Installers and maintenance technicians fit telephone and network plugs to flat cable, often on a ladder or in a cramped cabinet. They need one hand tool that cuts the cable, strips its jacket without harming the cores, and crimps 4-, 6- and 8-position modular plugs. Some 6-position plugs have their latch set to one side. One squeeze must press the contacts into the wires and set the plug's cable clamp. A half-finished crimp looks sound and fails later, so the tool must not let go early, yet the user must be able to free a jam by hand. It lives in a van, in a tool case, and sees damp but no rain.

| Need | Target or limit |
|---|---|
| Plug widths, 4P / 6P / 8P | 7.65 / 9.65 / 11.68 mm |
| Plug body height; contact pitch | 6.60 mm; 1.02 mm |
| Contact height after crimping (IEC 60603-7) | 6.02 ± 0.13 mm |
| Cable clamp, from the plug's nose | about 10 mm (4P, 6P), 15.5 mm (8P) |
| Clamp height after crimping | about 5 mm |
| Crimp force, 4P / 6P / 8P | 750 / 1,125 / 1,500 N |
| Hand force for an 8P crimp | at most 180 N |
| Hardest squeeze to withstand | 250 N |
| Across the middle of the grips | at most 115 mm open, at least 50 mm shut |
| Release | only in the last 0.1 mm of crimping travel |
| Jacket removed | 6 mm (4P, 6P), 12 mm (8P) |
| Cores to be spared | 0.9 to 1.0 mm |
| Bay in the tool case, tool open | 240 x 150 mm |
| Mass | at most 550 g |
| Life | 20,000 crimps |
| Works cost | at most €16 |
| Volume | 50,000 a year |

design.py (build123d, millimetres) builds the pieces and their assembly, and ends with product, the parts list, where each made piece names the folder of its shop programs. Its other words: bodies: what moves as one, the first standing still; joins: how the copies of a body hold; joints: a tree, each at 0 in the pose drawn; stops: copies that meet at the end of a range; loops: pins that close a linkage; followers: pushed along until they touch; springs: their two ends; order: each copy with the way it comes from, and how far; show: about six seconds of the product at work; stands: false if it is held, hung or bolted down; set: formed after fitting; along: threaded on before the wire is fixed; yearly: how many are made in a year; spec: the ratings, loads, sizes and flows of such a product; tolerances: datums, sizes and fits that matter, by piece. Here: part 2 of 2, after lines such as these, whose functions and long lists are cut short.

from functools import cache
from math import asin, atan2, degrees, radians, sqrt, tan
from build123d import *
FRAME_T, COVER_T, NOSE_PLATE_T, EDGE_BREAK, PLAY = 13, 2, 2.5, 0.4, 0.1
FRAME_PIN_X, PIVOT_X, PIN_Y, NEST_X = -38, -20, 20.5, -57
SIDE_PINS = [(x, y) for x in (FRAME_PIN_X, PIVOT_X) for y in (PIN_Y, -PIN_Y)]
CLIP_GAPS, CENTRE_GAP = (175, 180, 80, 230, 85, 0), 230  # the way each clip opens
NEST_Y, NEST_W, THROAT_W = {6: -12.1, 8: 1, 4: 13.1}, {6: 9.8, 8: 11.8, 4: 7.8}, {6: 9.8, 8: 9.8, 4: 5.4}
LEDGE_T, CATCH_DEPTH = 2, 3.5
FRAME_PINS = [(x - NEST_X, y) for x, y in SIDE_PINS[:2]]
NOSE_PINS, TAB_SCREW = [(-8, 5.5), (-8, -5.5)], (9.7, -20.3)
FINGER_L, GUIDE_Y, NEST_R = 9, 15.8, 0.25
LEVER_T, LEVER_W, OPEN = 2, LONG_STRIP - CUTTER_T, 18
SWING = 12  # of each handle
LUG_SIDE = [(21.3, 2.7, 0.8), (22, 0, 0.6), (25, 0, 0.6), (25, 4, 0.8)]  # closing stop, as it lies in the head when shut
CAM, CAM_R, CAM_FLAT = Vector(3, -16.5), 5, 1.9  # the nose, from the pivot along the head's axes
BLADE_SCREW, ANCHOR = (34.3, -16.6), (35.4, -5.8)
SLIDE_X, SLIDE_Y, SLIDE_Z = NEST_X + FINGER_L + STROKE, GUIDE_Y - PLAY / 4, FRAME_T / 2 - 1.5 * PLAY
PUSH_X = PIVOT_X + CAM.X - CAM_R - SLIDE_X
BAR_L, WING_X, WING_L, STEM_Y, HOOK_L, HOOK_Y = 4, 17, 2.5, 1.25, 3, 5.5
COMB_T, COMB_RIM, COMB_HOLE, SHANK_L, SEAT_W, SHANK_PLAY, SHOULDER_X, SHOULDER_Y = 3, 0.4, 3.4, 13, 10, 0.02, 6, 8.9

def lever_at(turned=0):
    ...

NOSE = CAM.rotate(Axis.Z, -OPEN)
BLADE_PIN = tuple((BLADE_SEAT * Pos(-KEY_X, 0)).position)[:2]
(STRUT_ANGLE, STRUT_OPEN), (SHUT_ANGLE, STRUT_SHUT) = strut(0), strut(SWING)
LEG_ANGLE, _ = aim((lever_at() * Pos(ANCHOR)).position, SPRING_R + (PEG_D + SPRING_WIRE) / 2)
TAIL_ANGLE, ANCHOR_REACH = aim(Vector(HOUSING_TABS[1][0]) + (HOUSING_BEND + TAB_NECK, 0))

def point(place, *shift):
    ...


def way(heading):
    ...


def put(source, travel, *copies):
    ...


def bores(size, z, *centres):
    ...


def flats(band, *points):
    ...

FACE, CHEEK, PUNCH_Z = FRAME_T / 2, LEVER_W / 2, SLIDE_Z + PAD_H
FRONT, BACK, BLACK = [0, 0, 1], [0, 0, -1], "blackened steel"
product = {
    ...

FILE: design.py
    "order": [  # springs are squeezed, wound back or stretched as they go in
        {"put": ["Rear cover-1"]},
        put(BACK, 20, "Side pin-1", "Side pin-2"),
        put(FRONT, 20, "Frame-1"),
        {"group": "punches", "steps": [{"put": ["Slide-1"]}, put(FRONT, 14, "Peg-1"), put(FRONT, 10, "Jacket punch-1"), put(FRONT, 10, "Punch screw-1"),
                                       put(BACK, 10, "Contact punch-1"), put(BACK, 10, "Comb screw-1")]},
        put(FRONT, 20, "@punches"),
        put(FRONT, 20, "Slide spring-1", "Slide spring-2"),
        {"group": "upper lever", "steps": [{"put": ["Lever-1"]}, put(FRONT, 14, "Anchor pin-1"), put(way(LEG_ANGLE + 180), 40, "Handle spring-1")]},
        put([0, 1, 0], 40, "@upper lever"),
        put(BACK, 12, "Cord stop-1"),
        put(BACK, 22, "Centre pin-1"),
        put([0, 1, 0], 15, "Pivot washer-1", "Pivot washer-2"),
        {"group": "lower lever", "steps": [{"put": ["Lever-2"]}, put(FRONT, 14, "Anchor pin-2")]},
        put([0, -1, 0], 40, "@lower lever"),
        put([0, -1, 0], 15, "Pivot washer-3", "Pivot washer-4"),
        put(BACK, 20, "Side pin-3", "Side pin-4", "Nose pin-1", "Nose pin-2"),
        put(FRONT, 15, "Front cover-1", "Nose plate-1", "Guide tab-1"),
        put(FRONT, 10, "Tab screw-1"),
        *[put(way(gap + 180), 6, f"Clip-{k}") for k, gap in enumerate(CLIP_GAPS, 1)],
        put(way(CENTRE_GAP + 180), 8, "Centre clip-1"),
        put(BACK, 20, "Blade pin-1", "Blade pin-2"),
        put(way(SWING), 40, "Cutter blade-1", "Stripper blade-1"),
        put(way(-SWING), 40, "Stripper blade-2"),
        put(BACK, 10, "Blade screw-3"),
        put(FRONT, 10, "Blade screw-1", "Blade screw-2"),
        {"group": "sprung pawl", "steps": [{"put": ["Pawl-1"]}, put(way(STRUT_ANGLE + TAIL_ANGLE), 5, "Pawl spring-1")]},
        {"group": "ratchet", "steps": [{"put": ["Ratchet housing-1"]}, put(way(STRUT_ANGLE + 90), 20, "@sprung pawl"), put(FRONT, 10, "Release knob-1"),
                                       put(BACK, 15, "Pawl post-1"), put(way(STRUT_ANGLE + 180), 35, "Rack-1"),
                                       put(BACK, 5, "Rack bush-1"), put(FRONT, 5, "Rack bush-2")]},
        put([1, 0, 0], 120, "@ratchet"),
        put(way(OPEN - 40), 20, "Housing shim-1", "Housing shim-2"),
        put(FRONT, 14, "Strut pin-1", "Strut pin-2"),
        # The skins are moulded onto their cores, not pushed on
        {"group": "upper grip", "steps": [{"put": ["Grip core-1"]}, put(way(OPEN + 90), 25, "Grip skin-1")]},
        put(way(OPEN), 115, "@upper grip"),
        {"group": "lower grip", "steps": [{"put": ["Grip core-2"]}, put(way(-OPEN - 90), 25, "Grip skin-2")]},
        put(way(-OPEN), 115, "@lower grip"),
    ],
    # Crimp height: nest floor to pin holes, hole to hole in the covers, pivot to nose and lug, cam face to seat, shoulder to tooth tips.
    # Teeth to plug: nest to guide wall, slide's side to seat, shank to teeth.
    # Stripper gap: lug to blade pin and screw; each blade's edge lies within 0.04 of its place from its notches.
    "tolerances": {
        "Frame": {"datums": [[NOSE_PINS[0][0], 0, 0], [0, NEST_Y[8] + 4.5, FACE], [25, GUIDE_Y, FACE]],
                  "features": [*bores("H7", FACE, *FRAME_PINS), *flats(0.015, (25, -GUIDE_Y, FACE)),
                               *flats(0.025, *[(3, y + side * NEST_W[ways] / 2, FACE) for ways, y in NEST_Y.items() for side in (1, -1)])]},
        **{name: {"features": bores([0, 0.02], COVER_T / 2, *SIDE_PINS)} for name in ("Front cover", "Rear cover")},
        "Lever": {"datums": [[NOSE.X, NOSE.Y, CHEEK], point(Rot(0, 0, -OPEN), CAM.X - CAM_R, CAM.Y, CHEEK - 1),
                             point(lever_at(SWING).inverse(), LUG_SIDE[1][0] + 1.5, 0, CHEEK - 1)],
                  "features": [*bores("H7", CHEEK - 1, (0, 0), BLADE_PIN), {"at": [*BLADE_SCREW, CHEEK - 1], "position": 0.1}]},
        "Slide": {"datums": [[10, NEST_Y[8] + 3, LEDGE_T + COMB_T - SLIDE_Z], [PUSH_X, PIN_Y + CAM.Y, 0], [BAR_L / 2, SLIDE_Y, 0]],
                  "features": [*flats(0.01, (BAR_L / 2, -SLIDE_Y, 0)),
                               *flats(0.02, (SHOULDER_X, -6, -3), *[(10, NEST_Y[8] + side * SEAT_W / 2, -3) for side in (1, -1)])]},
        # The tooth tips lie within 0.02 of their place from datum B, and the teeth's flanks within 0.03 from datum C.
        "Contact punch": {"datums": [[1, 0, COMB_T], [SHOULDER_X, -6, 1], [10, NEST_Y[8] + (SEAT_W - SHANK_PLAY) / 2, 1]],
                          "features": flats(0.01, (10, NEST_Y[8] - (SEAT_W - SHANK_PLAY) / 2, 1))},
    },
    "spec": {"work": [{"drive": "squeeze", "by": "hand", "out": "crimp", "travel": 3.5, "newtons": 1500}],
             "loads": [{"joint": "squeeze", "newtons": 250}], "size": [210, 130, None], "grams": 475},
    "show": [{"move": {"squeeze": SWING}, "seconds": 2}, {"move": {"squeeze": 0}, "seconds": 1}] * 2,
}
